**Driverless pallet stacker for the rental fleet**

**Who and why**
- A rental firm lets trucks to warehouses and factories for weeks at a time. Its customers want pallets moved and stacked without a driver.
- Units change site often, get hit by racks and doors, and are looked after by travelling technicians.

**What it must do**
- Carry 1,600 kg, centred 600 mm from the pallet's near end, and raise it by 1,520 mm, in no more than 15 s.
- Travel at 1 m/s with full load, and cross ramps of 4 %.
- Run 8 hours on one battery.
- Start work at a new site within a day, with no work on the floor.

**What it must fit**
- EN 13698-1 pallets, 1,200 x 800 x 144 mm, entered from the short side.
- The fleet's 24 V, 375 Ah batteries: 786 x 212 x 780 mm, 288 kg, changed from either side without a crane.
- The fleet's charging stations: two contacts of 190 x 38 mm on the left flank, one above the other, 94 mm apart and centred 590 mm above the floor.

**Limits**
- Doorways 1,000 mm wide and 2,400 mm high.
- Length up to 2,750 mm and mass up to 1,250 kg with battery, for the delivery lorry's tail lift.
- EN ISO 3691-4, with personnel detection to PL d.
- One technician reaches fuses and drive controllers within 5 minutes, with hand tools.

**Volume, cost and making**
- 200 a year.
- Ex-works cost up to €30,000; all tooling up to €100,000.
- We are a truck builder with our own plate, machining, welding, paint and assembly shops. Outside suppliers offer castings, forgings, gears, extrusions, rubber, moulded, formed and printed plastics, hydraulics and electronics.

## Design

**Carrying 1,600 kg on a light truck**

The mass limit settles the layout. A counterbalanced truck would hold the load about 850 mm ahead of its front axle. With its own centre of gravity 700 mm behind that axle it needs 1,600 x 850 / 700 = 1,940 kg before any margin. So I put wheels under the load. Two legs run inside the forks, and their pivots lie 570 mm behind the heel, almost under the load's centre. The pallet's bottom is open to the floor along its length, so the legs can enter.

Height is short there. The pallet leaves 100 mm, and my fork deck lies at 88. Each leg is 56 mm deep and starts 22 mm above the floor. The 85 mm load wheels rise slightly into a window in the deck. I take a truck of 1,000 kg, about 5.4 kN on the drive wheel when laden, and 1 kN on each of two sprung castors. That leaves (25.5 - 7.4) / 4 = 4.5 kN per load wheel. One wheel per leg would carry 9 kN on a narrow polyurethane tyre, so I use tandem bogies. Each wheel's two 6204 bearings see 2.25 kN apiece.

A leg is two 19 mm bars closed by two 9.5 mm webs. At the mast's foot, 9 kN x 0.69 m over a section modulus of 58,700 mm³ gives 106 MPa, under a third of S355's yield; fatigue at its welds must still be worked out. A 4 % crest asks for 1,320 x 0.04 / 4 = 13 mm of clearance between drive wheel and bogies. I estimate 19 mm under the laden legs. The forks' keel hangs only 14 mm over the floor when right down, so the truck travels with its forks about 100 mm up.

**Forks that fit between the pallet's blocks**

The outer blocks stand 600 mm apart and the forks span 560. A folded channel alone is too shallow for the moment at the heel, so two 19 mm plates flank each fork there. They bring the width to 598 mm, and therefore end 2 mm behind the pallet's stop. In their 90 mm deep upright part, 7.85 kN x 0.667 m over 51,400 mm³ gives 102 MPa nominal. At the inside corner I estimate 185 MPa, and 240 at the dressed seam beside it. That seam is the weakest spot of the truck, and I want strain gauges on it.

**Lifting 1.52 m under a 2.4 m door**

A two-stage mast would be lower when closed, but the door doesn't ask for it. A single stage has fewer rollers and less play, and its top plate ends at 2,126 mm. The forks rise 12 mm before they touch the pallet. Under load I expect the chain to give 3 mm, the forks 5, the mast 6, and legs and tyres 4. With 1,520 mm of travel the load would rise by only 1,520 - 12 - 18 = 1,490 mm, so the carriage travels 1,560. A ram pushing it directly would need all of that as stroke and would stand taller still even when closed. I use half the stroke, 780 mm, with a chain over a pulley on the rod.

The price is double force: 2 x (15.7 + 1.3) = 34 kN. A 60 mm bore gives 42 kN at 150 bar. A pump of 10 L/min moves the ram at 59 mm/s, and so the forks at 118 mm/s. Lifting takes 34 kN x 0.059 m/s = 2.0 kW, within a 3 kW power pack. A stroke takes 2.2 L from the 5 L tank. The BL644 chain holds 98 kN against 17. The pulley's dry bushes see 34,000 / (2 x 30 x 26) = 22 MPa, so their pin is hardened, ground and chromed.

The overhang of load and carriage puts about 11.7 kNm into the carriage. With rollers 370 mm apart that is 15.8 kN on each of four. The mast is bolted, not welded, to the chassis: sixteen M12 in the upper tie, six in the lower, two in each foot. A bent mast can then be changed.

**One wheel that drives and steers**

Two differentially driven wheels would save the steering gear, but then the load wheels would have to swivel, and there is no room for that under a pallet. One steered drive wheel it is.

On the level, 2,600 kg at 2 % rolling resistance needs 510 N, or 65 Nm at the 127 mm wheel radius. A 4 % ramp needs 194 Nm. The motor's 7.1 Nm through 24.1:1 gives about 150 Nm continuous after losses, with 400 Nm peak, so ramps must be short. The bought gearbox allows 1,560 kg on the wheel, more than twice what I ask.

Turning the wheel on the spot takes about 0.8 x 5.4 kN x 25 mm = 110 Nm. The servo gives 2.39 x 40 x 5, about 430 Nm after losses. Its pinion and ring gear must sit 150 mm apart. A welded plate would move, so the drive plate is milled separately, with the ring's seat and the dowel holes cut in one set-up, then screwed onto a ledge in the chassis.

A slip ring would pass the motor's current but would wear. Steering covers only ±95°, so six leads rise round the axis and twist over 392 mm of free length, which changes their length by less than 1 mm.

**Energy, guidance and stopping**

The battery stands across the truck on six rollers, in a bay open at both flanks. A red gate on a pointed rod closes each side. At 2 % friction, 288 kg rolls with about 57 N. Using 80 % of 9 kWh over 8 hours allows a mean draw of 0.9 kW.

Floor wire or magnets can't be laid in a day without touching the floor. A navigation lidar can map the site, and its post lifts the middle of its window to 2,141 mm, just over the mast when the forks are down. Near full lift the pulley head rises into its view and hides a narrow strip to the rear; a tall or raised load hides more. Two safety scanners stand at the front corners. Either of two safety channels alone cuts the drives, sets the brake and ends a descent. With the forks more than 300 mm up, travel is held to 0.3 m/s.

**Making 200 a year, and mending them**

The cost limits decide the processes. Chassis and carriage are mostly laser-cut plate, folded where needed, and the mast's uprights are sawn channel; all are welded in jigs; castings would need patterns for a structure that plate makes well. The large covers are vacuum-formed ABS, since injection moulds of that size would swallow the tooling budget. Only smaller pieces, such as the display's housing and the lamp lenses on the post, are moulded. Low down on the body, where racks hit, a 6.35 mm steel skirt and side tubes take the knocks.

Assembly starts with the painted chassis, then drive plate, bogies, castors and drive unit. Mast, cylinder and carriage follow, then panels, post and electrics, and last battery and front cover. For service, two screws free the front cover. Two more let the control tray swing forward with its leads on, which bares fuses, contactors and drive controllers. The carriage's cable hangs in a steel duct beside the mast; the hydraulic hose never moves.

**Check against the brief**

- Load and lift: the forks travel 1,560 mm, touch the pallet after 12 mm and lose about 18 under load. That leaves 1,560 - 12 - 18 = 1,530 mm, 10 more than asked, but not yet shown: the 18 mm are an estimate, to be measured on the first truck, and above 28 the stroke must grow. Strength at 1,600 kg to be tested at the heel seam, whose fatigue life at 240 MPa must be calculated first.
- Lifting time: 1,560 / 118 = 13 s of the 15 allowed, met at the pump's rated flow.
- Speed: the drive is set for 1.3 m/s against 1, at 65 of its 150 Nm, met. Ramps: clearance and peak torque suffice, but 194 Nm is over the continuous 150. How long the motor bears that has to be calculated, and the buyer asked how long his ramps are; grip and motor heat to be tested.
- Pallet: 20 mm to spare at each outer block, met. The sensor tips reach 106 mm beyond the pallet, which needs free space behind it; the buyer has yet to say if his sites leave it.
- Battery and charging contacts: the bay has 215 mm between its guides for the 212, and is open at both flanks; the bars are 190 x 38 mm, 94 apart, centred at 590: met. Eight hours: mean draw to be set against the 0.9 kW, then tested.
- Width 897 mm of 1,000 over the side stop buttons, height 2,181 of 2,400, length 2,474 of 2,750: met. The buttons stand 10 mm further out than the side tubes, so a flat wall touches them first. That stays open: their boxes must be sunk into the flanks or guarded before release.
- Mass: 1,000 kg budgeted; the pieces add up nearer 1,100. To be weighed, with room to 1,250.
- New site in a day, and access in 5 minutes: to be tested.
- EN ISO 3691-4 and PL d: to be assessed. The scanners don't look straight behind the forks, so backing needs its own risk assessment. A third scanner on the mast would be blinded by the load, and a 56 mm leg can't house one. So the safety controller holds backing to 0.3 m/s. The vehicle computer lets the truck back only at pallet places on its map, and the manual must demand movable barriers there that keep people out. Even so, backing lacks the personnel detection that the brief asks for. The buyer hasn't yet said whether barriers will do; if not, the fork tips need a PL d sensor. Fully raised and laden, I estimate that it tips at only about 6° sideways; the speed limit is my answer to that. It does nothing on a slope, so the vehicle computer keeps the forks below 300 mm on ramps, which are marked on its map, and a tilting-platform test must confirm the 6°.
- Cost and tooling: not costed; quotes must settle both before release. Plate weldments, formed covers and bought drive units serve them.

**Blind behind the forks, unsteady at the top**

The backing limit and the ramp rule must be proven on a truck; they, the risk assessment of backing, the platform test, the side stop buttons and the quotes hold up release. The lift under load must be measured on the first truck before cylinders and uprights are ordered for the others.

design.py (build123d, millimetres) builds the pieces and their assembly, and ends with product, the parts list, where each made piece names the folder of its shop programs. Part 1 of 6:

FILE: design.py
"""Laser-guided pallet stacker, 1600 kg. x runs along the forks from their heel; the charging side is -y."""
import math
from functools import cache

from build123d import *


def sin(degrees):
    return math.sin(math.radians(degrees))


def cos(degrees):
    return math.cos(math.radians(degrees))


def tan(degrees):
    return math.tan(math.radians(degrees))


def polar(radius, angles, centre=(0, 0)):
    return [(centre[0] + radius * cos(a), centre[1] + radius * sin(a)) for a in angles]


def grid(us, vs):
    return [(u, v) for u in us for v in vs]


BASE = (Align.CENTER, Align.CENTER, Align.MIN)
HANG = (Align.CENTER, Align.CENTER, Align.MAX)
CUT, KEEP = Mode.SUBTRACT, Mode.INTERSECT
SIDES = (-1, 1)
UP, DOWN, FORE, AFT, LEFT, RIGHT = (0, 0, 1), (0, 0, -1), (-1, 0, 0), (1, 0, 0), (0, -1, 0), (0, 1, 0)

# Stock sheet and plate, and fasteners
T2, T3, T5, T6, T8, T10, T13, T19 = 1.9, 3.04, 4.76, 6.35, 7.94, 9.53, 12.7, 19.05
CLEAR = {3: 3.4, 4: 4.5, 5: 5.5, 6: 6.6, 8: 9, 10: 11, 12: 13.5, 16: 17.5}
PITCH = {3: 0.5, 4: 0.7, 5: 0.8, 6: 1, 8: 1.25, 10: 1.5, 12: 1.75, 16: 2}
CAP_HEAD = {3: (5.5, 2.5), 4: (7, 3), 5: (8.5, 4), 6: (10, 5), 8: (13, 6), 10: (16, 8), 12: (18, 10)}  # ISO 4762: across, key
BUTTON_HEAD = {4: (7.6, 2.2), 5: (9.5, 2.75), 6: (10.5, 3.3)}  # ISO 7380: across, high
NUT = {5: (8, 4.7), 6: (10, 5.2), 8: (13, 6.8), 12: (18, 10.8), 16: (24, 14.8)}  # ISO 4032: flats, high
WASHER = (6.4, 18, 1.6)  # ISO 7093
SPRING_WASHER = (8.1, 14.8, 2)  # DIN 127 B, pressed flat
SHOULDER = {8: (6, 11, 13, 5.5), 10: (8, 13, 16, 7), 12: (10, 16, 18, 8)}  # ISO 7379, by shoulder: thread, its length, head across and high
PLAIN_WASHER = {8: (8.4, 16, 1.6), 12: (13, 24, 2.5)}  # ISO 7089
FLANGE_NUT = {5: (11.8, 5), 8: (17.9, 8)}  # DIN 6923: flange, high
CLINCH = {4: (5.4, 7.9, 2), 6: (8.7, 11, 4)}  # clinch nuts: hole, body, high
STUD, STUD_HOLE = (5, 12, 6.5, 0.8), 8  # ISO 13918 PT: thread, long, flange, its thickness
GLAND, GLAND_PITCH, GLAND_THREAD, GROMMET_LIP = 16, 1.5, 8, (2.5, 2)  # EN 62444 M16; a grommet's lips, wide and thick
SINK = 2.24  # ISO 10642 head, in diameters
PILOT = 2.3  # for 2.9 tapping screws
PRESS, BEARING_FIT, SLIP, REGISTER, DRAFT = 0.04, 0.02, 0.02, 0.05, 1.5
DOWEL, DOWEL_DEEP, DOWEL_SLIP = (8, 20), 12, 8.03  # ISO 2338 m6, how far it is driven in, and the hole that slides over it
BOND, TAPE = 0.1, 0.18  # glue line and bonding tape on the formed covers

# Chassis
HALF = 400
WALL_OUT = HALF - T6
WALL_IN = WALL_OUT - T5
PANEL_OUT = WALL_OUT + T2
NOSE_X, NOSE_Y, NOSE_R = -850, 100, 300  # centre and radius of the skirt's corners
BAY_FRONT, BAY_REAR, BAY_FLOOR, BAY_TOP = -520, -292, 120, 1005
FRONT_FACE, REAR_FACE = BAY_FRONT - T8, BAY_REAR + T13
BULKHEAD_TOP, BAY_SILL = 1226, BAY_FLOOR - 8
BED_D, BED_PITCH, BED_SHAFT, BED_THREAD = 30, 147, 12, 20  # the rollers that the battery stands on
BED_PLAY, BED_PIN, BED_PIN_HOLE = 2, (10, 16), 10.5  # a shaft is screwed to the front bulkhead, and its rear end slides on a shoulder screw
BED_HALF = (BAY_REAR - BAY_FRONT - BED_PLAY) / 2
BED = grid([BED_PITCH * (k - 2.5) for k in range(6)], [BAY_FLOOR - BED_D / 2])
GUIDE_W, GUIDE_HALF, GUIDE_RAMP, GUIDE_Z = 25.4, WALL_IN - 4, 60, (280, 870)  # the strips that leave the battery 3.3 of play along the truck
CORNER_X, CORNER_TOP = -200, 1070
NOTCH_X, NOTCHES = -243, [(175, 532), (657, 875)]
SKIRT_FOOT, SILL_TOP = 58, 100
SKIRT_SAG = 0.4  # of its curve under a grommet's lip
SKIRT_EDGE = [(0, 78, 266), (5, 78, 282), (17, 78, 293), (29, 78, 301), (40, 78, 309), (49, 78, 284), (62, 76, 294), (76, 67, 312), (90, SKIRT_FOOT, 319)]  # angle, foot, top
SKIRT_SIDE = [(-812, 319), (-710, 346), (-534, 174), (-532, SILL_TOP), (CORNER_X, SILL_TOP)]
TOW_HOLE, SKIRT_HOLES = (70, 118, 35), [(79, 262, 7), (87, 281, 7)]  # angle, height, diameter
SKIRT_PLUGS = [(-802, 196), (-802, 296), (-565, 163)]  # holes for plug welds
BUMPER_D, BUMPER_WALL, BUMPER_Z, BUMPER_X, BUMPER_MITRE = 38.1, 3.2, 68, (-892, -216), 25
DRIVE_PLATE_Z, DRIVE_PLATE_Y, LEDGE = 300, 372, (-812, -566, 340)  # the ledge's front end, and its inner edges
LEDGE_ROW = (FRONT_FACE + LEDGE[1]) / 2
LEDGE_SCREWS, LEDGE_DOWELS = grid((-790, -690, -590), (-357, 357)) + grid([LEDGE_ROW], (-240, -80, 80, 240)), grid([LEDGE_ROW], (-160, 160))
NOSE_PLATE_Z, NOSE_PLATE_X = 200, -985  # seen through the notch in the cover's toe
DRIVE_TOP = DRIVE_PLATE_Z + T19
DECK_Z, DECK_FRONT, DECK_TONGUE = 1160, -722, (-780, 48)
DECK_TOP = DECK_Z + T10
HOOP_D, HOOP_WALL, HOOP_R, HOOP_LEAN, LID_SLOPE = 25.4, 2, 63.5, 2.7, 4.5
HOOP_Y = HALF - HOOP_D / 2
HOOP_FOOT, HOOP_RISE, HOOP_RUN = (-830, DRIVE_TOP + 0.7), 876, 510  # centre line, to the corner and on from it
HOOP_KNEE = (HOOP_FOOT[0] + HOOP_RISE * sin(HOOP_LEAN), HOOP_FOOT[1] + HOOP_RISE * cos(HOOP_LEAN))
HOOP = [HOOP_FOOT, (*HOOP_KNEE, HOOP_R), (HOOP_KNEE[0] + HOOP_RUN * cos(LID_SLOPE), HOOP_KNEE[1] + HOOP_RUN * sin(LID_SLOPE))]
DUCT_X, DUCT_Y, DUCT_Z = -135, -290, (92, 1345)
FRONT_WINDOW, REAR_PORT, DUCT_PORT = (205, 1090), (100, 1020), (-330, 1130)  # cable and hose ways, (y, z)
BATTERY_PORT, FRONT_SLOT, BATTERY_SLOT = (-215, 1120), (56, 110), (90, 40)
WIDE_WAY, PLUG_WAY, CABLE_WAY, FOOT_WAY, LAMP_WAY = 50, 25, 20, 45, 10  # holes for grommets

# Side panels
WHITE_EDGE = [(-322, 1190), (-649, 1040), (-654, 996), (-569, 1030), (-613, 657), (-645, 485), (-672, 378, 40), (-709, 348)]
PANEL_GAP = 1
PANEL_SCREWS = [(-634, 1024), (-304, 1203), (-304, 1063)]
PANEL_SLOT = ((-567, 1054), (-400, 1120))
WHITE_STUDS, BLACK_STUDS = [(-735, 1110), (-480, 1170), (-770, 730), (-760, 400)], [(-575, 380), (-560, 950)]
VENT = [(0, 0), (-54, -12), (-16, -20), (-21, -79), (-73, -124), (-6, -90)]
VENTS = [(-609, 975), (-622, 852)]
VENT_WINDOW = [(-712, 715, 15), (-600, 715, 15), (-590, 982, 15), (-712, 982, 15)]
STOP_BOX, STOP_BOX_SIZE, STOP_BOX_TILT = (-362, 1140), (112, 42, 30), 33
STOP_BOX_SCREWS = polar(40, (STOP_BOX_TILT, STOP_BOX_TILT + 180), STOP_BOX)
CHARGE, CHARGE_SIZE, CHARGE_MITRE = (-678, 590), (228, 152.4, 31.75), 25
BAR_SIZE, BAR_PITCH, BAR_SCREW_PITCH, BAR_SEAT = (190, 38.1), 94, 78, 3.5
BAR_BACK = CHARGE_SIZE[2] - BAR_SEAT
CHARGE_SCREWS = grid((CHARGE[0] - BAR_SCREW_PITCH, CHARGE[0] + BAR_SCREW_PITCH), [CHARGE[1]])
CHARGE_POLES = grid([CHARGE[0]], (CHARGE[1] - BAR_PITCH / 2, CHARGE[1] + BAR_PITCH / 2))
POLE, POLE_THREAD, LUG = (13, 50), 20, (17, 3, 12, 38)  # a pole's flats and length; the lug's palm, its thickness, barrel and reach
POLE_HOLE, POLE_SEAT, POLE_BUSH, POLE_PLAY = 21, 25, (15.5, 10), 0.3  # holes in wall and block; the bush's bore, and how far it stands out of the wall
LOCK, LOCK_ROD, LOCK_SLEEVE, LOCK_Z, LOCK_LUGS, LOCK_ROD_Z = (-258, 368), 12.7, 19.05, (188, 486), (188 - T5, 488, 890), (160, 928)
LOCK_WALL, LOCK_HANDLE, LOCK_BEND, LOCK_POINT, LOCK_MOUTH = 3, 52, 20, 3, 17
HEEL_LEAN, HEEL_GAP = 10, 0.5  # the gate's heel stops on the rear bulkhead
BATTERY, BATTERY_EAR = (212, 786, 780), 45  # traction battery tray

# Legs and load wheels
FORK_Y, LEG_IN, LEG_Z, LEG_END, WEB_END = 190, 52, (22, 78), 692, 464
BOGIE_X, WHEEL_PITCH, LOAD_D, LOAD_W, HUB_D = 570, 95, 85, 80, 70
AXLE_Z = LOAD_D / 2
TYRE_KEYS, TYRE_KEY = (-28, 0, 28), (6, 1.5)  # grooves in the hub that the tyre fills: wide, deep
WHEEL_BEARING = (20, 47, 14)  # 6204
SHIM, BOGIE_H, BUSH_FLANGE, TRUNNION = 2, 44, 1.5, (25, 20)
BOGIE_IN = LOAD_W / 2 + SHIM
AXLE_END, TRUNNION_GROOVE = 18, (8.5, 22)
WEBS, TAIL_ARM, TAIL_H = (LEG_Z[0], LEG_Z[1] - T10), 115, 10  # a bogie plate's tail stops between the leg's webs
BOGIE_TILT = round(math.degrees(math.asin((WEBS[1] - WEBS[0] - T10 - TAIL_H) / 2 / TAIL_ARM)), 1)

# Mast and lift
MAST_X, MAST_Y, CHANNEL, MAST_TOP = -153, 275, (114.3, 50.8, 12.7), 2116
MAST_FRONT = MAST_X - CHANNEL[0] / 2
TIE_Y, TIE_R, TIE_H, TIES, TOP_TIE_H = 258, 17, 100, (140, 1060), 48
TIE_EAR, TIE_HORN = (140, 185, 180), (130, 180, 4)  # the upper tie's ears: inner edge at root and tip, and drop; its horns: rise, radius and nose
MAST_BOLT_Y = 210
LOWER_BOLTS, UPPER_BOLTS = [grid((-MAST_BOLT_Y, MAST_BOLT_Y), [z + TIE_H - 20 - pitch * k for k in range(count)]) for z, pitch, count in zip(TIES, (30, 34), (3, 8))]
MAST_BOLTS = LOWER_BOLTS + UPPER_BOLTS
MAST_FOOT, MAST_FOOT_SLOT, FOOT_BOLT_X, FOOT_BOLT_Y = (-192, -118, 325), 19, (-173, -137), 303  # front, rear and outer edge
FOOT_BOLTS = grid(FOOT_BOLT_X, (-FOOT_BOLT_Y, FOOT_BOLT_Y))
TOP_PLATE = [(-292, 250, 8), (-205, 290, 5), (-195, 360, 10), (-96, 360, 10), (-96, 208, 6), (-180, 208, 20), (-248, 170, 40)]
TOP_EYES, TOP_EYE_D = grid([-143], (-318, 318)), 46
TOP_SCREW_X, TOP_SCREW_Y = 20, MAST_Y - CHANNEL[2] / 2
TOP_SCREWS = grid((MAST_X - TOP_SCREW_X, MAST_X + TOP_SCREW_X), (-TOP_SCREW_Y, TOP_SCREW_Y))
RAM_X, BARREL_D, BORE_D, ROD_D, STROKE, BARREL_TOP = -167, 73, 60, 45, 780, 1175
LIFT = 2 * STROKE
SADDLE_TOP, STEADY_PLAY, STEADY_PIN, STEADY_LUG = 1086, 4, (12, 20), (28, 74, 12)  # the barrel's lugs slide on shoulder screws
SADDLE_SCREWS = grid([RAM_X], (-58, 58))
PULLEY_Z, PULLEY_D, PULLEY_RIM, PULLEY_W, PULLEY_PIN, PULLEY_BUSH = 1310, 96, 118, 52, 30, (34, 42, 26, 2)
JOURNAL, JOURNAL_RELIEF = 29.92, 29.2  # as ground; hard chrome adds 0.04
PULLEY_TRACK, PIN_PLAY, PIN_HEAD, KEEPER, CHAIN_GUARD = 34, 0.8, (48, 6), (0, 19.5), (-50, 56)
CLIP_SLOT, PIN_GROOVE, STUB_GROOVE = 1.6, 28.6, 33  # DIN 471
HEAD_BLOCK, HEAD_Z, HEAD_R, SPIGOT = 57.15, (1208, 1244), 66, 25
CHAIN_D = 15
CHAIN_R = (PULLEY_D + CHAIN_D) / 2
HOSE_D, HOSE_R, ELBOW = 17, 110, (24, 65)  # EN 857 1SC DN10, 180 bar, which may bend to R90; an elbow with its ferrule, across and high
RAM_PORT_Z = 112
WIRE_X, WIRE_Y = -148, -94  # draw-wire encoder
WIRE_SCREWS = grid((WIRE_X - 66, WIRE_X + 17), [WIRE_Y])

# Carriage and forks
FORK_W, FORK_H, FORK_TOP, FORK_L, FORK_R = 180, 60, 88, 1150, 11
TAPER_X, TIP_W, TIP_H = 935, 124, 34
FORK_WINDOW = (579, 188, 108)  # middle, length, width
FORK_UNDER = FORK_TOP - T6
PLATE_X, PLATE_Y, PLATE_Z = -68, 352, (35, 520)
FORK_LOW, PLATE_FACE = FORK_TOP - FORK_H, PLATE_X + T13
SHANK_W, SHANK_Z, KEEL = 120, (98, 300), (450, 14)  # where the fork's keel runs out, and its lowest edge
HEEL_FACE, HEEL_BACK, HEEL_R, HEEL_TOE, HEEL_TOP = -22, -112, 60, (-2, 70), 390
KEEL_LINE = [(PLATE_X, KEEL[1]), (KEEL[0] / 4, KEEL[1]), (KEEL[0], FORK_LOW)]
CHEEK_Y, CHEEK_FRONT, CHEEK_TOP = 196, -198, 545
ROLLER_Z, ROLLER_D, ROLLER_W, ROLLER_Y, STUB_D, RACE_W = (134, 504), 88.4, 32.7, 226, 35, 23
STUB_ENDS = (4 - T19, ROLLER_Y - CHEEK_Y - T19 + RACE_W + 5.5)  # from the cheek's outer face
PAD_HEAD, PAD_STEM, PAD_PLAY = (32, 5), (20, 18), 0.3  # the side pads, as they are set against the uprights' webs
PAD_Y = MAST_Y - CHANNEL[2] - PAD_PLAY - PAD_HEAD[1]
BEAMS = (200, 480)
ANCHORS = [(RAM_X - CHAIN_R, SADDLE_TOP + STEADY_PLAY - T19), (RAM_X + CHAIN_R, BEAMS[0])]  # x, and underside of the plate that holds each
MAST_SWITCH, SWITCH_GAP = (CHEEK_Y + T19 / 2, 425), 2.5  # (y, z); it senses a cheek's front edge while the forks are less than 300 up
HOLDER_X, HOLDER_W, SKID_SCREWS = (880, 1060), 90, grid((985, 1040), (-18, 18))
SKID = [(965, 52, 10), (1060, 62, 100), (1306, 28, 8)]
TIP_X, TIP_SIZE, TIP_NOSE, TIP_TOE, TIP_WALL, TIP_EYE_Z = 1215, (78, 62, 42), 48, (9, 11), 5.5, 52  # the toe's reach and height
TIP_TOP, TIP_SCREW_X, TIP_SLOT = FORK_LOW + TIP_SIZE[2], 1245, (45, 12, 2.8)
TIP_SCREWS = grid([TIP_SCREW_X], (-16.5, 16.5))
TIP_NUT_X = TIP_X + TIP_SIZE[0] - TIP_WALL - (TIP_EYE_Z + 11 - FORK_LOW - TIP_TOE[1]) * tan(DRAFT)  # on the drafted wall
JUNCTION = (-312, 440)
JUNCTION_SCREWS = grid([JUNCTION[0]], (JUNCTION[1] - 38, JUNCTION[1] + 38))
HEEL_SENSOR_Z, SENSOR_PITCH, CHEEK_PORT = 130, 1, (-86, 250)

# Drive and steering, all
DRIVE_X, DRIVE_D, DRIVE_W, RIM_D = -750, 254, 100, 204
DRIVE_Z = DRIVE_D / 2
WHEEL_BOLTS = polar(40, range(18, 360, 72))
LAY_Y, HELICAL_RATIO, BEVEL_RATIO = 90, 3.9, 6.18
SLEW, SLEW_HOLE, SLEW_RECESS = (160, 295, 35), 236, 3
SEAT_Z = DRIVE_TOP - SLEW_RECESS
SLEW_TOP = SEAT_Z + SLEW[2]
SLEW_SCREWS = polar(135, range(15, 360, 30))
GEAR_SCREWS = polar(92, [22.5 + 45 * k for k in range(8)])
MOTOR_SCREWS = polar(97, range(45, 360, 90))
MODULE, GEAR_TEETH, PINION_TEETH, GEAR_W, GEAR_HUB, GEAR_BOSS, GEAR_LEAD, BACKLASH = 2.5, 100, 20, 22, 2, 214, 1, 0.15
GEAR_TOP = SLEW_TOP + GEAR_HUB + GEAR_W
NECK_GAP = 0.5  # the gearbox's neck ends under the ring gear's face, so that the motor seats on the ring gear alone
PINION_Y, PINION_H, PINION_BORE = -MODULE * (GEAR_TEETH + PINION_TEETH) / 2, 42, 20
PINION_W, PINION_HUB, PINION_SCREW_Z = 25, 40, 34
KEY, KEY_L, KEY_FLOOR, KEYWAY, KEYWAY_W = 6, 36, PINION_BORE / 2 - 3.5, 2.8, 6.06  # DIN 6885
PINION_Z = GEAR_TOP - GEAR_W - 0.5
PICKUP_Y, PICKUP_W, ENCODER_D = -PINION_Y, 10, 58  # the steering encoder's pinion runs in the ring gear, opposite the driving one
CAP_NEAR, CAP_FAR = 136, 187
CAP_SIDES = [(half + angle, CAP_FAR if angle == 90 else CAP_NEAR) for half in (0, 180) for angle in (-30, 0, 30, 90)]  # the gear guard's flanges: way, and distance from the axis
CAP_TOP, CAP_STEP, CAP_FOOT, CAP_SCREWS = GEAR_TOP + 8, 64, 28, grid((-28, 28), (-202, 202))
MOTOR_D, MOTOR_H, MOTOR_SPIGOT, BRAKE = 164, 230, (110, 3.5), (128, 57)
BRAKE_SCREWS, ENCODER_SCREWS = polar(56, (90, 210, 330)), polar(36, (0, 180))
ENCODER_Z, ENCODER_H, ENCODER_HUB, ENCODER_KEY = MOTOR_H + BRAKE[1], 32, (12, 20, 22), (4, 1.8)  # the hub's bore, outside and length; the key's width and rise
TWIST_FOOT, TWIST_Z, TWIST_R, TWIST_HOLE, TWIST_ARCH = 706, 752, 15, 44, -40  # where the leads come in, the lower clamp's seat, the leads' circle, the hole under a clamp, and the middle of the arch over the upper one
TWIST_LANES = {"U": (20, 11), "V": (90, 11), "W": (160, 11), "brake": (220, 5), "drive encoder": (270, 5), "safety encoder": (320, 6)}  # angle, and the lead's diameter
CLAMP, CLAMP_SCREWS, CLAMP_BRACKET = (56, 22, 6), grid([0], (-38, 38)), (31, -54, 48)  # across, high, ears; the bracket's half width, back and reach
STOOL_TOP, STOOL_HALF, STOOL_FOOT, STOOL_Y = 412, 116, 50, (-218, -102)
STOOL_FEET, SERVO_SPIGOT = (-STOOL_HALF - 33, STOOL_HALF + 33), 50
STOOL_SCREWS, STOOL_DOWELS = grid(STOOL_FEET, (-198, -122)), grid(STOOL_FEET, [sum(STOOL_Y) / 2])
PLANET_SCREWS, PLANET_RATIO, PLANET_H, SERVO_H = polar(50, range(45, 360, 90), (0, PINION_Y)), 40, 115, 140
CASTOR_X, CASTOR_Y, CASTOR_D, CASTOR_W, TRAIL = -680, 283, 125, 50, 35
CASTOR_BOLTS, ADJUSTER_HOLE = grid((-38, 38), (-38, 38)), 30

# Electrics, all: middle (y, z), size (wide, high, deep) and screws of each unit
HEAT_PLATE = (-378, 168, 735, 1085)
HEAT_SCREWS = grid((-358, 154), (749, 880)) + grid((-178, 154), [1071])
POWER_UNITS = {"Traction controller": [(-268, 985)], "Pump controller": [(62, 985)], "Steering controller": [(-103, 1000)], "Contactor": [(-305, 805), (-215, 805), (-125, 805)], "Fuse block": [(40, 805)]}
TRAY_X, TRAY_Y, TRAY_Z, TRAY_LIP = -800, 295, (765, 1130), 45
HINGE_X, HINGE_Y, HINGE_R, HINGE_PIN, HINGE_HOLE, HINGE_PLAY, LUG_ROOT = -825, 325, 16, (8, 10), 8.3, 3.5, (-765, -720)  # the tray swings about its -y end
TRAY_LUGS = (TRAY_Z[0] - T10, TRAY_Z[1] + HINGE_PLAY)
TRAY_UNITS = {"Vehicle computer": [(-140, 1050)], "Safety controller": [(60, 1035)], "Radio": [(215, 1050)], "Converter": [(-155, 850)], "Buzzer": [(235, 850)]}
CLIP_D, CLIP_WALL, CLIP_W, CLIP_TAB, CLIP_Y = 45, 2.5, 15, 36, -272
HARNESS_X, HARNESS_Z, HARNESS_PITCH, HARNESS_R = -690, (DECK_Z - CLIP_D / 2 - CLIP_WALL, 1060, 928), 6.5, 24  # under the deck, at the head of the hinge, and across the tray
UNIT_SIZE = {"Traction controller": (150, 170, 70), "Pump controller": (150, 170, 70), "Steering controller": (120, 140, 55), "Contactor": (76, 85, 62), "Fuse block": (150, 110, 42),
             "Vehicle computer": (210, 140, 58), "Safety controller": (150, 100, 75), "Radio": (110, 70, 32), "Converter": (180, 95, 42), "Buzzer": (74, 48, 30)}
UNIT_FOOT, UNIT_EAR, UNIT_PLUG, UNIT_ROW = 4, 14, (8, 12), 30
TERMINALS = {  # the rows of studs or keyed sockets on each unit's face
    "Traction controller": [["minus", "plus", "U", "V", "W"]], "Pump controller": [["motor plus", "motor minus", "plus", "minus"]], "Steering controller": [["encoder", "motor", "plus", "minus"]],
    "Contactor": [["right", "left"]], "Fuse block": [["pump", "steering", "traction", "switched"], ["battery", "charge", "main"]],
    "Vehicle computer": [["safety bus", "height", "lidar", "display", "forks"], ["board", "drive bus", "charging", "service", "radio"]],
    "Safety controller": [["right scanner", "right stop", "pendant", "mode key", "buttons", "left stop"], ["traction encoder", "steering encoder", "board", "bus", "mast switch", "left scanner"]],
    "Radio": [["right", "left"]], "Converter": [["board", "safety", "computer", "minus", "plus"]], "Buzzer": []}
BOARD, BOARD_AT, BOARD_T, STANDOFF = (220, 110), (60, 835), 1.6, 10
BOARD_HOLES = grid((-105, -47, 47, 105), (-50, 50))
BOARD_PLUGS = {"supply": (90, 46), "traction": (33, 46), "safety": (0, 46), "computer": (-68, 46), "contactor A": (72, -46), "brake": (33, -46), "valve": (14, -46), "contactor B": (-30, -46), "key": (-59, -46),
               "left post": (-71, -28), "left front": (-71, -40), "right post": (-83, -28), "right front": (-83, -40), "buzzer": (-95, -28)}
PACK, PACK_X, PACK_FOOT, TANK = (296, 700), -608, 12, (210, 140, 220)
PACK_SCREWS = grid((PACK[0] - 64, PACK[0] + 64), (PACK[1] - 22, PACK[1] + 22))
SOCKET, SOCKET_SIZE, SOCKET_LAP, SOCKET_POLES = (152, 985), (70, 108, 33), 32, 34  # SB350, where its halves meet
SOCKET_REACH, SOCKET_HOLES, HANDLE_REACH = SOCKET_SIZE[1] - SOCKET_LAP / 2, (38, 68), 235
SOCKET_SCREWS = [(SOCKET[0] - along_it, SOCKET[1]) for along_it in SOCKET_HOLES]
BATTERY_POLE_X = 60

# Front cover
WALL, SEAM_Z = 3, 1137
HULL = [(170, -970, (-963, 170), (-944, 298), (-851, 385)),  # z, middle x, and (x, y) of flank, crease and rear edge
        (500, -971, (-962, 185), (-932, 328), (-835, 388)),
        (830, -963, (-950, 200), (-908, 353), (-820, 391)),
        (1160, -918, (-905, 215), (-862, 372), (-804, 393))]
HULL_R, TOE_R, EDGE_R, HOLLOW_R = 16, 20, 10, 8
FORM_BASE, HULL_FLARE = 12, 0.45  # the tool runs on behind the rear edge
SHIELD_AXIS = 700
SHIELD = [(-820, 1274), (-899, 1266, 60), (-958, 1040, 1100), (-978, 798, 14), (-946, 770)]
SHIELD_EDGE, SHIELD_FLANK = [(196, 670), (293, 1120, 200), (297, 1300)], 0.5
CHIN = [(46, 1138, 11), (100, 1228), (124, 1268)]
COVER_TOP = [(HALF + 20, SEAM_Z), (312, SEAM_Z, 9), (320, 1205, 60), (334, 1254, 20)]
NOSE_NOTCH = [(0, 304), (38, 304, 9), (98, 220)]
TOE, TOE_SLOPE, TOE_Z = [(288, -170), (288, -5), (277, 17), (258, 30)], 7, 300  # radius, height
RAMP, RAMP_RISE, RAMP_FLANK = (-200, 178, 44), 24, (50, 38)  # the toe's ramp: a point on its crease, its slope, and the way and slope of its flank
COVER_FOOT = -88
LATCH = (-850, 974)
BAND = [(0, 802), (209, 802, 14), (301, 1112, 6), (255, 1108, 6), (158, 824, 9), (0, 824)]
BAND_T = 2
GRILLE = [(155, 825), (163, 850)]
LAMP, LAMP_W = ((203, 874), (257, 1044)), 20
LED_BOARD, LED_HOLES, LED_PADS = (176, 16), [(-80, 0), (80, 0)], -70
LAMP_LEADS = [("red rubber", 2.1), ("black rubber", -2.1)]  # and where each lies across the LED board

# Top cover, in a frame that lies on the hoops
LID_X = 40  # from the hoop's knee to the frame's origin
LID_RIM = (-55, -50)  # at the front, and at the hoops, where the front cover swings out under it
LID_LIP, LIP_R = -62, 5  # the outline is the wall's at this height
LID_WALL = [(-110, -197, 403, 478, 105), (90, -129, 393, 468, 105)]  # height, front, side, rear, corner
LID_BEVEL = [(-110, -280, 522, 622, 190), (90, -80, 322, 422, 45)]
LID_BOW, ROOF_R, ROOF_X, ROOF_H = 1620, 3800, 280, 77
SPINE, RECESS, LID_HEEL = (128, 5), (198, 326, 46), 28  # half width, step; rear edge, half width, floor; rear corners
RIDGE_R, BEVEL_R = 20, 14
LID_NOTCH = (-148, -8, 88)
CUPS, CUP_D, CUP_FLOOR = grid((22, 372), (-372, 372)), 28, 17
LID_TABS = grid([-84], (-200, 200))

# Display pod
SCREEN, SCREEN_TILT, SCREEN_SIZE = (-824, 1290), 28, (132, 98)
ANTENNAS, POD_DECK, POD_FOOT = grid([-699], (-64, 64)), 1333, 1110
POD_SIDE = [(-940, POD_FOOT), (-908, 1237, 16), *[(SCREEN[0] + v * sin(SCREEN_TILT), SCREEN[1] + v * cos(SCREEN_TILT), r) for v, r in ((12, 20), (108, 9))],
            (-724, POD_DECK, 12), (-674, POD_DECK, 200), (-564, 1325, 16), (-490, POD_FOOT)]
POD_FRONT, POD_R = [(132, POD_FOOT), (122, 1305, 60), (93, 1351, 14), (0, 1393, 200)], 6  # the brow arches over the screen
POD_CHIN = [*CHIN[:2], (119, 1269), (140, 1269), (140, 1400)]
POD_ARMS, POD_BOWL, BOWL_FLOOR, POD_DRAFT = [(-674, 48), (-480, 115)], [(-780, 69), (-870, 69), (-903, 32)], 1243, 10
POD_SCREWS = grid((-70, 105), (-100, 100))  # on the top cover

# Scanner pods, in a frame that points out of the skirt's corner
SCAN_ANGLE, GUARD_Z, GUARD_NOSE, GUARD_R, GUARD_WING = 47, (72, 262), 372, 64, 20
GUARD_SLIT, GUARD_WINDOW = (92, 130), (152, 172)
SCAN_FACE, SCAN_BRACKET_Z, SCAN_PORT_Z = 326, (140, 250), 225
GUARD_SCREWS, SCAN_SCREWS = grid([18], (160, 228)), grid((-55, 55), (165, 215))

# Post
POST_X, POST_W, POST_R, POST_WALL, POST_TOP, PORT = -620, 70, 12, 8, 1972, 25
POST_FOOT = DECK_TOP + T10
POST_PORTS = grid((-PORT, PORT), (-PORT, PORT))
FOOT_W, FOOT_SCREWS, DECK_HOLE, DRIVER_HOLE = 130, grid((-51, 51), (-51, 51)), 90, 25
CONTROL_Z, CONTROL_W, CONTROL_WINDOW = (1386, 1728), 44, (1404, 1710, 33)
CONTROL_SCREWS, BUTTONS, KEY_SWITCHES, SERVICE_Z = (1395, 1719), (1687, 1637, 1524), (1483, 1423), 1453
BUTTON_HOLE, PORT_HOLE, PORT_DEPTH = 22.3, 16.2, 24
LIGHT_Z, LIGHT_SIZE, LIGHT_TONGUE, CAP_L, CAP_SCREW = 1719, (203, 28, 15), 7, 46, 20
LIGHT_WALL, LIGHT_BOARD_Z = 2.5, 3
HOLSTER, HOLSTER_WALL, HOLSTER_GAP, HOLSTER_Z, HOLSTER_SCREWS = (96, 68), 2, 40, (1642, 1752), (1665, 1730)
HOLSTER_HOLE, PENDANT_PORT_Z = (58, 1732), 1497
BOOT = [(117, 1410, 4), (104, 1458, 8), (84, 1527, 11)]  # x from the post's back, z and radius
CORD_D, COIL_R, COIL_PITCH, COIL_TURNS, COIL_X, COIL_DROP = 6, 19, 6.5, 21, 26, 14  # 2.5 m of coiled cord, which hangs behind the post
DISC_D, DISC_GAP, LEVELLERS = 250, 24, polar(108, (62, 165, 318))
UPPER_DISC_Z = POST_TOP + T10 + DISC_GAP
ADAPTER_D, ADAPTER_H, ADAPTER_FLAT = 186, 28, 68
ADAPTER_SCREWS, LIDAR_SCREWS = polar(72, range(45, 360, 90)), grid((-36, 36), (-36, 36))
LIDAR_Z = UPPER_DISC_Z + T10 + ADAPTER_H


def across(x):
    """The plane square to the truck at x; its own axes are y and z, and it faces +x."""
    return Plane.YZ.offset(x)


def along(y):
    """The plane along the truck at y; its own axes are x and z, and it faces -y."""
    return Plane.XZ.offset(-y)


def level(z):
    return Plane.XY.offset(z)


def outline(points, plane=Plane.XY):
    """A face through the corners (u, v) or (u, v, radius)."""
    if sum(a[0] * b[1] - b[0] * a[1] for a, b in zip(points, [*points[1:], points[0]])) < 0:
        points = points[::-1]
    with BuildSketch(plane) as sketch:
        Polygon(*[p[:2] for p in points], align=None)
        for p in points:
            if len(p) > 2 and p[2]:
                fillet(sketch.sketch_local.vertices().sort_by_distance((*p[:2], 0))[0], p[2])
    return sketch.sketch


def frame(u0, u1, v0, v1, radius=0):
    return [(u0, v0, radius), (u1, v0, radius), (u1, v1, radius), (u0, v1, radius)]


def both(half):
    """Half an outline and its mirror image about u = 0."""
    return [*half, *[(-p[0], *p[1:]) for p in half[::-1] if p[0]]]


def both_y(half):
    """Half an outline and its mirror image about v = 0."""
    return [*half, *[(p[0], -p[1], *p[2:]) for p in half[::-1] if p[1]]]


def inward(points, d):
    """An open line of corners moved d to its left; its radii stay concentric."""
    ways = [(Vector(*b[:2]) - Vector(*a[:2])).normalized() for a, b in zip(points, points[1:])]
    moved = []
    for p, a, b in zip(points, [ways[0], *ways], [*ways, ways[-1]]):
        shift = Vector(-a.Y - b.Y, a.X + b.X) * (d / (1 + a.dot(b)))
        moved.append((p[0] + shift.X, p[1] + shift.Y, *[r - d * math.copysign(1, a.cross(b).Z) for r in p[2:]]))
    return moved


def strip(points, t, plane=Plane.XY):
    """The section of a bent sheet that lies to the left of a line of corners."""
    return outline([*points, *inward(points, t)[::-1]], plane)


def drill(points, d):
    """Round holes in the open sketch."""
    with Locations(*points):
        Circle(d / 2, mode=CUT)


def block(x0, x1, y0, y1, z0, z1, mode=Mode.ADD):
    """A box between six faces, in the open part."""
    with Locations((x0, y0, z0)):
        Box(x1 - x0, y1 - y0, z1 - z0, align=Align.MIN, mode=mode)


def rod(d, z0, z1, at=((0, 0),), plane=Plane.XY, mode=Mode.ADD):
    """Cylinders that stand on a plane from z0 to z1, in the open part."""
    with Locations(*[plane.location * Pos(u, v, z0) for u, v in at]):
        Cylinder(d / 2, z1 - z0, align=BASE, mode=mode)


def sink(d, at, plane, depth):
    """Countersunk clearance holes that go down from a plane, in the open part."""
    with Locations(*[plane.location * Pos(u, v) for u, v in at]):
        Cylinder(CLEAR[d] / 2, depth, align=HANG, mode=CUT)
        Cone(CLEAR[d] / 2, SINK * d / 2, (SINK * d - CLEAR[d]) / 2, align=HANG, mode=CUT)


def turned(points):
    """The half section (radius, z) of a round piece."""
    return outline(points, Plane.XZ)


def moved(points, u, v):
    return [(p[0] + u, p[1] + v, *p[2:]) for p in points]


# Frames that several pieces share
LID = Plane((HOOP_KNEE[0], 0, HOOP_KNEE[1]), (cos(LID_SLOPE), 0, sin(LID_SLOPE)), (-sin(LID_SLOPE), 0, cos(LID_SLOPE))).offset(HOOP_D / 2)
LID = LID.shift_origin(LID.from_local_coords((LID_X, 0, 0)))
COVER = Plane((HOOP_FOOT[0], 0, HOOP_FOOT[1]), LEFT, (-cos(HOOP_LEAN), 0, sin(HOOP_LEAN))).offset(HOOP_D / 2 + 1)
SCREEN_FACE = Plane((SCREEN[0], 0, SCREEN[1]), LEFT, (-cos(SCREEN_TILT), 0, sin(SCREEN_TILT)))
HOOP_INSIDE = inward(HOOP, -HOOP_D / 2)


# ---- Chassis: one weldment of laser-cut plate


def unit_screws(name):
    """Where a control unit's screws stand, from its middle."""
    wide, high, _ = UNIT_SIZE[name]
    return grid((UNIT_EAR / 2 - wide / 2, wide / 2 - UNIT_EAR / 2), (12 - high / 2, high / 2 - 12) if high > 90 else [0])


def panel_screws(units):
    return [p for name, places in units.items() for at in places for p in moved(unit_screws(name), *at)]


def make_front_bulkhead():
    with BuildPart() as plate:
        with BuildSketch():
            add(outline(frame(-WALL_IN, WALL_IN, LEG_Z[1], DECK_Z)))
            with Locations(FRONT_WINDOW):
                SlotOverall(*FRONT_SLOT[::-1], rotation=90, mode=CUT)
            with Locations(BATTERY_PORT):
                SlotOverall(*BATTERY_SLOT, mode=CUT)
            drill(HEAT_SCREWS + SOCKET_SCREWS, 6)
            drill(PACK_SCREWS, 8)
            drill(BED, CLEAR[8])
        extrude(amount=T8)
    return plate.part


def make_rear_bulkhead():
    with BuildPart() as plate:
        with BuildSketch():
            add(outline(both([(WALL_IN, LEG_Z[1]), (WALL_IN, BULKHEAD_TOP - 25), (HALF - 32, BULKHEAD_TOP - 25), (HALF - 32, BULKHEAD_TOP)])))
            add(outline(frame(-150, 150, 330, 830, 50)), mode=CUT)  # lightening window
            drill([REAR_PORT], WIDE_WAY)
            drill([DUCT_PORT], GLAND)
            drill(MAST_BOLTS, 12)
            drill(BED, BED_PIN_HOLE)
        extrude(amount=T13)
    return plate.part


def make_battery_floor():
    with BuildPart() as plate:
        with BuildSketch():
            add(outline(frame(BAY_FRONT, BAY_REAR, -WALL_IN, WALL_IN)))
            drill(grid([(BAY_FRONT + BAY_REAR) / 2], (-320, 0, 320)), 30)  # drains
        extrude(amount=T10)
    return plate.part


def make_battery_guide():
    """Lies along x on its back; both ends are ramps that lead the battery in."""
    with BuildPart() as bar:
        extrude(outline(both([(GUIDE_HALF, 0), (GUIDE_HALF - T6 * tan(GUIDE_RAMP), T6)]), Plane.XZ), GUIDE_W / 2, both=True)
    return bar.part


def make_drive_ledge():
    """Welded to the front bulkhead and both side walls, from below; the drive plate is screwed and dowelled onto it."""
    front, rear, side = LEDGE
    with BuildPart() as ledge:
        with BuildSketch():
            add(outline(both_y([(FRONT_FACE, WALL_IN), (front, WALL_IN), (front, side, 10), (rear, side, 20)])))
            drill(LEDGE_SCREWS, 10)
            drill(LEDGE_DOWELS, DOWEL[0])
        extrude(amount=T13)
    return ledge.part


def make_drive_plate():
    """Never welded. The slewing ring's recess and all dowel holes are cut in one set-up; they fix the centre distance of the steering gears."""
    with BuildPart() as plate:
        with BuildSketch():
            add(outline(both_y([(FRONT_FACE - 2, DRIVE_PLATE_Y, 8), (-824, DRIVE_PLATE_Y, 20), (-918, 232, 30)])))
            drill([(DRIVE_X, 0)], SLEW_HOLE)
            drill(moved(SLEW_SCREWS + STOOL_SCREWS, DRIVE_X, 0), 10)
            drill(moved(CAP_SCREWS, DRIVE_X, 0), 6)
            drill([p for s in SIDES for p in moved(CASTOR_BOLTS, CASTOR_X, s * CASTOR_Y)], 14)
            drill(grid([CASTOR_X], (-CASTOR_Y, CASTOR_Y)), ADJUSTER_HOLE)
            drill(LEDGE_SCREWS, CLEAR[10])
            drill(LEDGE_DOWELS, DOWEL_SLIP)
        extrude(amount=T19)
        rod(SLEW[1], T19 - SLEW_RECESS, T19, [(DRIVE_X, 0)], mode=CUT)
        rod(DOWEL[0], T19 - DOWEL_DEEP - 2, T19, moved(STOOL_DOWELS, DRIVE_X, 0), mode=CUT)
    return plate.part


def make_nose_plate():
    """Stiffens the skirt from inside."""
    with BuildPart() as plate:
        with BuildSketch():
            add(outline(both_y([(NOSE_X, HALF - T6), (NOSE_X - NOSE_R + T6, HALF - T6, NOSE_R - T6)])))
            add(outline(frame(NOSE_PLATE_X, NOSE_X, -HALF, HALF)), mode=CUT)
        extrude(amount=T5)
    return plate.part


def make_deck():
    """Its holes bare the screws of post and display pod from below, so that each comes off by itself. Its tongue carries the upper clamp of the steered leads."""
    tip, half = DECK_TONGUE
    pod = [LID.from_local_coords((x, y, 0)) for x, y in POD_SCREWS[2:]]
    with BuildPart() as plate:
        with BuildSketch():
            add(outline(both_y([(BAY_FRONT, WALL_IN), (DECK_FRONT, WALL_IN), (DECK_FRONT, half, 8), (tip, half, 12)])))
            drill([(POST_X, 0)], DECK_HOLE)
            drill(moved(FOOT_SCREWS, POST_X, 0), 8)
            drill([(at.X + (at.Z - DECK_Z) * tan(LID_SLOPE), at.Y) for at in pod], DRIVER_HOLE)
            drill([(DRIVE_X, 0)], TWIST_HOLE)
            drill(moved(CLAMP_SCREWS, DRIVE_X, 0), 4)
            drill([(HARNESS_X + CLIP_TAB, CLIP_Y)], 6)
        extrude(amount=T10)
    return plate.part


def make_tray_lug():
    """Reaches from a side wall to a corner of the control tray."""
    eye = (HINGE_X, HINGE_Y)
    with BuildPart() as lug:
        with BuildSketch():
            add(outline([*grid(LUG_ROOT, [WALL_IN]), *polar(HINGE_R, (-51, 126), eye)]))
            with Locations(eye):
                Circle(HINGE_R)
            drill([eye], 6)
        extrude(amount=T10)
    return lug.part


def make_side_wall():
    foot, knee, end = HOOP_INSIDE
    notches = [p for low, high in NOTCHES for p in ((BAY_REAR, low), (NOTCH_X, low, 4), (NOTCH_X, high, 4), (BAY_REAR, high))]
    with BuildPart() as wall:
        with BuildSketch():
            add(outline([(foot[0], SKIRT_FOOT + 8), foot, knee, end, (end[0], CORNER_TOP, 6), (CORNER_X, CORNER_TOP), (CORNER_X, SKIRT_FOOT + 8)]))
            add(outline([(BAY_FRONT, BAY_SILL), (BAY_REAR, BAY_SILL), *notches, (BAY_REAR, BAY_TOP + 6), (BAY_FRONT, BAY_TOP - 8, 28)]), mode=CUT)
            add(outline(VENT_WINDOW), mode=CUT)
            drill(PANEL_SCREWS, CLINCH[6][0])
            drill(CHARGE_SCREWS, CLEAR[8])
            drill(WHITE_STUDS + BLACK_STUDS, STUD_HOLE)
            drill(STOP_BOX_SCREWS, CLEAR[5])
            drill(CHARGE_POLES, POLE_HOLE)
            drill([STOP_BOX], 14)
        extrude(amount=T5)
    return wall.part


def skirt_point(side, angle, radius, z):
    return Vector(NOSE_X - radius * cos(angle), side * (NOSE_Y + radius * sin(angle)), z)


def make_skirt():
    """Rolled from one strip; its tails form the sills of the battery bay."""
    stations = []
    for side in SIDES:
        ends = [[skirt_point(side, a, NOSE_R + r, z) for r, z in ((-20, low), (20, low), (20, high), (-20, high))] for a, low, high in SKIRT_EDGE]
        ends += [[Vector(x, side * (HALF + r), z) for r, z in ((-20, SKIRT_FOOT), (20, SKIRT_FOOT), (20, high), (-20, high))] for x, high in SKIRT_SIDE]
        stations += ends[::side]
    with BuildPart() as skirt:
        extrude(strip(both_y([(CORNER_X + 10, HALF), (NOSE_X - NOSE_R, HALF, NOSE_R)]), T6), 400)
        add(Solid.make_loft([Wire.make_polygon(corners) for corners in stations], ruled=True), mode=KEEP)
        for side in SIDES:
            for angle, z, d in [TOW_HOLE, *SKIRT_HOLES, (SCAN_ANGLE, SCAN_PORT_Z, PLUG_WAY)]:
                rod(d, -20, 10, plane=Plane(skirt_point(side, angle, NOSE_R, z), z_dir=(-cos(angle), side * sin(angle), 0)), mode=CUT)
        rod(8, -HALF, HALF, SKIRT_PLUGS, along(0), CUT)
    return skirt.part


def make_hoop():
    """Its foot stays open, to drain."""
    with BuildPart() as hoop:
        with BuildLine() as path:
            FilletPolyline(*[(x, 0, z) for x, z, *_ in HOOP], radius=HOOP_R)
        with BuildSketch(Plane((HOOP_FOOT[0], 0, HOOP_FOOT[1]), z_dir=(sin(HOOP_LEAN), 0, cos(HOOP_LEAN)))):
            Circle(HOOP_D / 2)
            Circle(HOOP_D / 2 - HOOP_WALL, mode=CUT)
        sweep(path=path.wire())
    return hoop.part


def make_bumper():
    """Lies along x; both ends are mitred towards the skirt."""
    half, lean = (BUMPER_X[1] - BUMPER_X[0]) / 2, BUMPER_D * tan(BUMPER_MITRE)
    with BuildPart() as tube:
        with BuildSketch(Plane.YZ):
            Circle(BUMPER_D / 2)
            Circle(BUMPER_D / 2 - BUMPER_WALL, mode=CUT)
        extrude(amount=half + BUMPER_D, both=True)
        extrude(outline(both([(half - lean, -BUMPER_D), (half + lean, BUMPER_D)])), BUMPER_D, both=True, mode=KEEP)
    return tube.part


def make_bumper_cap():
    """Closes a mitred end, and leaves a ledge for the weld."""
    with BuildPart() as cap:
        with BuildSketch():
            Ellipse(BUMPER_D / 2 / cos(BUMPER_MITRE) - 1, BUMPER_D / 2 - 1)
        extrude(amount=T3)
    return cap.part


def make_leg_bar():
    low, high = LEG_Z
    with BuildPart() as bar:
        with BuildSketch():
            horn = [(FRONT_FACE, high), (FRONT_FACE, high + 50), (FRONT_FACE - 8, high + 50), (FRONT_FACE - 22, high), (FRONT_FACE - 22, low)]  # braces the bulkhead
            add(outline([(LEG_END - 60, low), (LEG_END, 50, 8), (LEG_END, high), *horn]))
            drill([(BOGIE_X, AXLE_Z)], TRUNNION[0])
        extrude(amount=T19)
        rod(8, AXLE_Z - high, 0, plane=Plane((BOGIE_X, high, T19 / 2), z_dir=RIGHT), mode=CUT)  # set screw
    return bar.part


def make_leg_web():
    """Closes a leg above or below, flush with its bars; the seams are veed out, welded and ground level."""
    with BuildPart() as web:
        extrude(outline(frame(FRONT_FACE, WEB_END, -LEG_IN, LEG_IN)), T10)
    return web.part


def make_leg_nose():
    with BuildPart() as nose:
        extrude(outline(frame(-LEG_IN, LEG_IN, 54, LEG_Z[1])), T13)
    return nose.part


def make_leg_pad():
    """Welded flush to an outer leg bar; an upright stands on both, and its foot is bolted down here."""
    (_, rear, out), bar, behind = MAST_FOOT, FORK_Y + LEG_IN + T19, MAST_X + CHANNEL[0] / 2
    with BuildPart() as pad:
        with BuildSketch():
            add(outline([(MAST_FRONT, bar), (behind, bar), (behind, MAST_Y), (rear, MAST_Y, 4), (rear, out, 8), (MAST_FRONT, out, 20)]))
            drill(grid(FOOT_BOLT_X, [FOOT_BOLT_Y]), 12)
        extrude(amount=T19)
    return pad.part


def make_cylinder_seat():
    half = FORK_Y - LEG_IN - T19
    with BuildPart() as seat:
        with BuildSketch():
            add(outline(frame(BAY_REAR, HEEL_BACK - 6, -half, half)))
            drill([(RAM_X, 0)], 30.5)
            drill(WIRE_SCREWS, 5)
        extrude(amount=T19)
    return seat.part


def make_cable_duct():
    """The tall angle in which the carriage's cable hangs."""
    low, high = DUCT_Z
    with BuildPart() as duct:
        extrude(strip([(CORNER_X, DUCT_Y), (CORNER_X, -HALF + 3, 2 * T3), (DUCT_X, -HALF + 3)], T3, level(low)), high + 14 - low)
        extrude(outline([(CORNER_X - 5, high), (DUCT_X - 28, high), (DUCT_X - 28, high + 14, 8), (DUCT_X + 5, high + 14), (DUCT_X + 5, high + 20), (CORNER_X - 5, high + 20)], along(0)), 2 * HALF, mode=CUT)
        extrude(outline([(DUCT_Y - 62, high), (DUCT_Y, high - 125), (DUCT_Y, high)], across(CORNER_X)), T3, mode=CUT)
        rod(GLAND + 0.4, 0, T3, [DUCT_PORT], across(CORNER_X), CUT)
        rod(8, 0, T3, [(-346, 1268)], across(CORNER_X), CUT)
        rod(14, 0, T3, BED[:1], across(CORNER_X), CUT)  # lets a key through to the outer bed pin
    return duct.part


def make_lock_lug():
    with BuildPart() as lug:
        with BuildSketch():
            add(outline([(REAR_FACE - LOCK[0], -19), (18, -19, 10), (18, 19, 10), (REAR_FACE - LOCK[0], 19)]))
            drill([(0, 0)], LOCK_ROD + 0.5)
        extrude(amount=T5)
    return lug.part


def make_lid_lug():
    with BuildPart() as lug:
        with BuildSketch():
            add(outline(frame(-20, 20, -16, 19, 4)))
            drill([(0, 0)], 6)
        extrude(amount=T6)
    return lug.part

def make_latch_lug():
    """Reaches from a hoop to the screw of the front cover."""
    reach = latch_plane(-1).to_local_coords(Vector(HOOP_FOOT[0], -HOOP_Y, HOOP_FOOT[1])).X - HOOP_D / 2
    with BuildPart() as lug:
        with BuildSketch():
            add(outline([(-18, -18, 5), (reach, -18), (reach, 18), (-18, 18, 5)]))
            drill([(0, 0)], 6)
        extrude(amount=T6)
    return lug.part


def make_cover_rest():
    """Welded inside the skirt; the front cover stands on it."""
    with BuildPart() as rest:
        with BuildSketch():
            add(outline(frame(-10, 25, -25, 25, 5)))
            with Locations((NOSE_R - T6, 0)):
                Circle(NOSE_R - T6, mode=KEEP)
        extrude(amount=T5)
    return rest.part


def wing(inset):
    """The flank of a scanner guard: a plane that faces outward, with its origin where it meets the skirt and its x towards the nose."""
    way, out = Vector(cos(GUARD_WING), -sin(GUARD_WING)), Vector(sin(GUARD_WING), cos(GUARD_WING))
    touch = Vector(GUARD_NOSE, 0) + out * (GUARD_R - T3)
    run = touch.dot(way) - math.sqrt(NOSE_R**2 - touch.dot(out) ** 2)
    return Plane(touch - way * run + out * (T3 - inset), way, out)


def make_scanner_bracket():
    flank = wing(T3)
    foot = flank.from_local_coords((math.sqrt(NOSE_R**2 - (flank.origin.dot(flank.z_dir) - T6) ** 2) - flank.origin.dot(flank.x_dir), 0, 0))
    knee = flank.from_local_coords(((SCAN_FACE - flank.origin.X) / cos(GUARD_WING), 0, 0))
    with BuildPart() as bracket:
        extrude(strip(both_y([(foot.X, -foot.Y), (knee.X, -knee.Y, 7 + T6)]), T6, level(SCAN_BRACKET_Z[0])), SCAN_BRACKET_Z[1] - SCAN_BRACKET_Z[0])
        rod(5, -T6, 0, SCAN_SCREWS, across(SCAN_FACE), CUT)
        rod(CABLE_WAY, -T6, 0, [(0, SCAN_PORT_Z)], across(SCAN_FACE), CUT)
        for place in guard_screws(T3):
            rod(5, -T6, 0, plane=place, mode=CUT)
    return bracket.part


def guard_screws(inset):
    flank = wing(inset)
    spots = [flank.origin + flank.x_dir * u + Vector(0, 0, z) for u, z in GUARD_SCREWS]
    return [Plane((p.X, s * p.Y, p.Z), z_dir=(flank.z_dir.X, s * flank.z_dir.Y, 0)) for s in SIDES for p in spots]


# ---- Scanner guards


def guard_line(back):
    root = wing(0).from_local_coords((back, 0, 0))
    return [(root.X, -root.Y), (GUARD_NOSE + GUARD_R / sin(GUARD_WING), 0, GUARD_R), (root.X, root.Y)]


def make_guard_shell():
    low, high = GUARD_Z
    flank = wing(0)
    with BuildPart() as shell:
        extrude(strip(guard_line(1), T3, level(low)), high - low)
        start = flank.from_local_coords((22, 0, 0))
        slit = [(start.X - sin(GUARD_WING) * 9, start.Y - cos(GUARD_WING) * 9), (start.X + sin(GUARD_WING) * 9, start.Y + cos(GUARD_WING) * 9), (500, 90)]
        extrude(outline(both_y(slit), level(GUARD_SLIT[0])), GUARD_SLIT[1] - GUARD_SLIT[0], mode=CUT)
        extrude(outline([(GUARD_NOSE, 0), *polar(2 * GUARD_R, (-42, 42), (GUARD_NOSE, 0))], level(GUARD_WINDOW[0])), GUARD_WINDOW[1] - GUARD_WINDOW[0], mode=CUT)
        with BuildSketch(Plane(flank.origin + flank.x_dir * 78 + Vector(0, 0, sum(GUARD_WINDOW) / 2), flank.x_dir, flank.z_dir)) as window:
            SlotOverall(56, 16)
        extrude(amount=-T3, mode=CUT)
        extrude(window.sketch.mirror(Plane.XZ), T3, both=True, mode=CUT)
        for place in guard_screws(0):
            rod(CLEAR[5], -T3, 0, plane=place, mode=CUT)
    return shell.part


def make_guard_plate():
    with BuildPart() as plate:
        with BuildSketch():
            add(outline(guard_line(1)))
            Circle(NOSE_R + 1, mode=CUT)
        extrude(amount=T3)
    return plate.part


# ---- Side panels, charging plate and battery lock


def under_hoop(x):
    """The height at which a panel ends under the hoop."""
    knee = HOOP_INSIDE[1]
    return knee[1] + (x - knee[0]) * tan(LID_SLOPE) - PANEL_GAP


def white_panel(charging):
    foot, knee, _ = inward(HOOP_INSIDE, -PANEL_GAP)
    with BuildPart() as panel:
        with BuildSketch():
            add(outline([(foot[0], foot[1] + 2), knee, (WHITE_EDGE[0][0], under_hoop(WHITE_EDGE[0][0])), *WHITE_EDGE]))
            for at in VENTS:
                add(outline(moved(VENT, *at)), mode=CUT)
            if charging:
                drill(CHARGE_SCREWS[:1], CLEAR[8])
                drill(CHARGE_POLES, POLE_HOLE)
        extrude(amount=T2)
    return panel.part


def black_panel(charging):
    edge = inward([(WHITE_EDGE[0][0], under_hoop(WHITE_EDGE[0][0])), *WHITE_EDGE], PANEL_GAP)
    rear = HOOP_INSIDE[2][0]
    with BuildPart() as panel:
        with BuildSketch():
            add(outline([*edge, (SKIRT_SIDE[2][0], SKIRT_SIDE[2][1] + 3), (BAY_FRONT, SKIRT_SIDE[2][1] + 3), (BAY_FRONT, BAY_TOP - 8, 28), (rear, BAY_TOP + 7), (rear, under_hoop(rear))]))
            SlotCenterPoint(tuple(sum(v) / 2 for v in zip(*PANEL_SLOT)), PANEL_SLOT[1], 8, mode=CUT)
            drill(PANEL_SCREWS, CLEAR[6])
            drill(STOP_BOX_SCREWS, CLEAR[5])
            drill([STOP_BOX], 14)
            if charging:
                drill(CHARGE_SCREWS[1:], CLEAR[8])
        extrude(amount=T2)
    return panel.part


def make_left_white_panel():
    return white_panel(charging=True)


def make_right_white_panel():
    return white_panel(charging=False)


def make_left_black_panel():
    return black_panel(charging=True)


def make_right_black_panel():
    return black_panel(charging=False)


def make_charge_block():
    """The insulator that carries the charging bars."""
    long, high, thick = CHARGE_SIZE
    lean = thick / 2 * tan(CHARGE_MITRE)
    rows = (-BAR_PITCH / 2, BAR_PITCH / 2)
    with BuildPart() as plate:
        extrude(outline(both([(long / 2 + lean, 0), (long / 2 - lean, thick)]), Plane.XZ), high / 2, both=True)
        with BuildSketch(level(thick)):
            with Locations(*grid([0], rows)):
                RectangleRounded(BAR_SIZE[0] + 0.6, BAR_SIZE[1] + 0.6, 6.3)
        extrude(amount=-BAR_SEAT, mode=CUT)
        rod(8, 0, thick, grid((-BAR_SCREW_PITCH, BAR_SCREW_PITCH), rows), mode=CUT)
        rod(POLE_SEAT, 0, thick, grid([0], rows), mode=CUT)
        sink(8, moved(CHARGE_SCREWS, -CHARGE[0], -CHARGE[1]), level(thick), thick)
    return plate.part


def make_charge_bar():
    """The middle screw draws the pole against its back, metal on metal; the outer two hold it in the block."""
    with BuildPart() as bar:
        with BuildSketch():
            RectangleRounded(*BAR_SIZE, 6)
        extrude(amount=T8)
        sink(8, grid((-BAR_SCREW_PITCH, 0, BAR_SCREW_PITCH), [0]), level(T8), T8)
    return bar.part


def make_pole_bush():
    """Insulates a pole from panel and wall. It lies loose between bar and panel, and takes no part in the contact's pressure. z = 0 is the panel's face."""
    bore, body, spigot = POLE_BUSH[0] / 2, POLE_SEAT / 2 - POLE_PLAY, POLE_HOLE / 2 - POLE_PLAY
    high, reach = BAR_BACK - POLE_PLAY, T2 + T5 + POLE_BUSH[1]
    with BuildPart() as bush:
        revolve(turned([(bore, high), (body - 0.5, high), (body, high - 0.5), (body, 0), (spigot, 0), (spigot, 0.8 - reach), (spigot - 0.8, -reach), (bore, -reach)]), Axis.Z)
    return bush.part


def make_retainer():
    """The red gate that keeps the battery in; its origin is on the lock rod. The battery's push turns its heel onto the rear bulkhead, and it lifts away once the rod is drawn."""
    out, heel = LOCK[1] - HALF - 10, REAR_FACE - LOCK[0] + HEEL_GAP + T5 * cos(HEEL_LEAN)
    leg = [(heel, (-LOCK_SLEEVE / 2 - heel * cos(HEEL_LEAN)) / sin(HEEL_LEAN)), ((-LOCK_SLEEVE / 2 - out * sin(HEEL_LEAN)) / cos(HEEL_LEAN), out, 7 + T5)]
    with BuildPart() as gate:
        extrude(strip([*leg, (-52, out, 7 + T5), (-77, out + 11)], -T5), LOCK_Z[1] - LOCK_Z[0])
        rod(7, -T5, T5, [(-31, LOCK_Z[1] - LOCK_Z[0] - 40)], along(out + T5 / 2), CUT)
    return gate.part


def make_lock_sleeve():
    """Countersunk at both ends, so that the rod finds it when the gate has slumped."""
    bore, long = LOCK_SLEEVE / 2 - LOCK_WALL, LOCK_Z[1] - LOCK_Z[0]
    mouth = LOCK_MOUTH / 2 - bore
    with BuildPart() as sleeve:
        revolve(turned([(LOCK_SLEEVE / 2, 0), (LOCK_SLEEVE / 2, long), (bore + mouth, long), (bore, long - mouth), (bore, mouth), (bore + mouth, 0)]), Axis.Z)
    return sleeve.part


def make_lock_rod():
    """A pointed rod with a short handle; its collar lies on the top lug."""
    with BuildPart() as pin:
        with BuildLine() as path:
            FilletPolyline((0, 0, LOCK_ROD_Z[0]), (0, 0, LOCK_ROD_Z[1]), (0, LOCK_HANDLE, LOCK_ROD_Z[1]), radius=LOCK_BEND)
        with BuildSketch(level(LOCK_ROD_Z[0])):
            Circle(LOCK_ROD / 2)
        sweep(path=path.wire())
        chamfer([end.edge() for end in pin.faces().filter_by(GeomType.PLANE)], LOCK_POINT)
    return pin.part


# ---- Load wheels


def tyre_keys():
    """The rings in which hub and tyre interlock."""
    wide, deep = TYRE_KEY
    return [turned(frame(HUB_D / 2 - deep, HUB_D / 2, z - wide / 2, z + wide / 2)) for z in TYRE_KEYS]


def make_wheel_hub():
    """The seats are N7, for outer rings that turn under load. The rim is grooved and primed for the tyre."""
    _, seat, wide = WHEEL_BEARING
    r, end = (seat - BEARING_FIT) / 2, LOAD_W / 2
    with BuildPart() as hub:
        revolve(turned(both_y([(HUB_D / 2, end - 0.5), (HUB_D / 2 - 0.5, end), (r + 0.5, end), (r, end - 0.5), (r, end - wide), (20.5, end - wide)])), Axis.Z)
        revolve(tyre_keys(), Axis.Z, mode=CUT)
    return hub.part


def make_load_tyre():
    with BuildPart() as tyre:
        revolve(turned(both_y([(HUB_D / 2, LOAD_W / 2 - 1), (LOAD_D / 2 - 2, LOAD_W / 2 - 1), (LOAD_D / 2, LOAD_W / 2 - 4)])), Axis.Z)
        revolve(tyre_keys(), Axis.Z)
    return tyre.part


def make_axle():
    """The inner rings stand still and slide on; the ends are pressed into the bogie plates up to a shoulder."""
    tip, r, end, shoulder = (AXLE_END + PRESS) / 2, (WHEEL_BEARING[0] - SLIP) / 2, BOGIE_IN + T8, LOAD_W / 2 - WHEEL_BEARING[2]
    with BuildPart() as axle:
        revolve(turned(both_y([(0, end), (tip - 0.8, end), (tip, end - 0.8), (tip, BOGIE_IN), (r - 0.3, BOGIE_IN), (r, BOGIE_IN - 0.3), (r, shoulder), (12.4, shoulder)])), Axis.Z)
    return axle.part
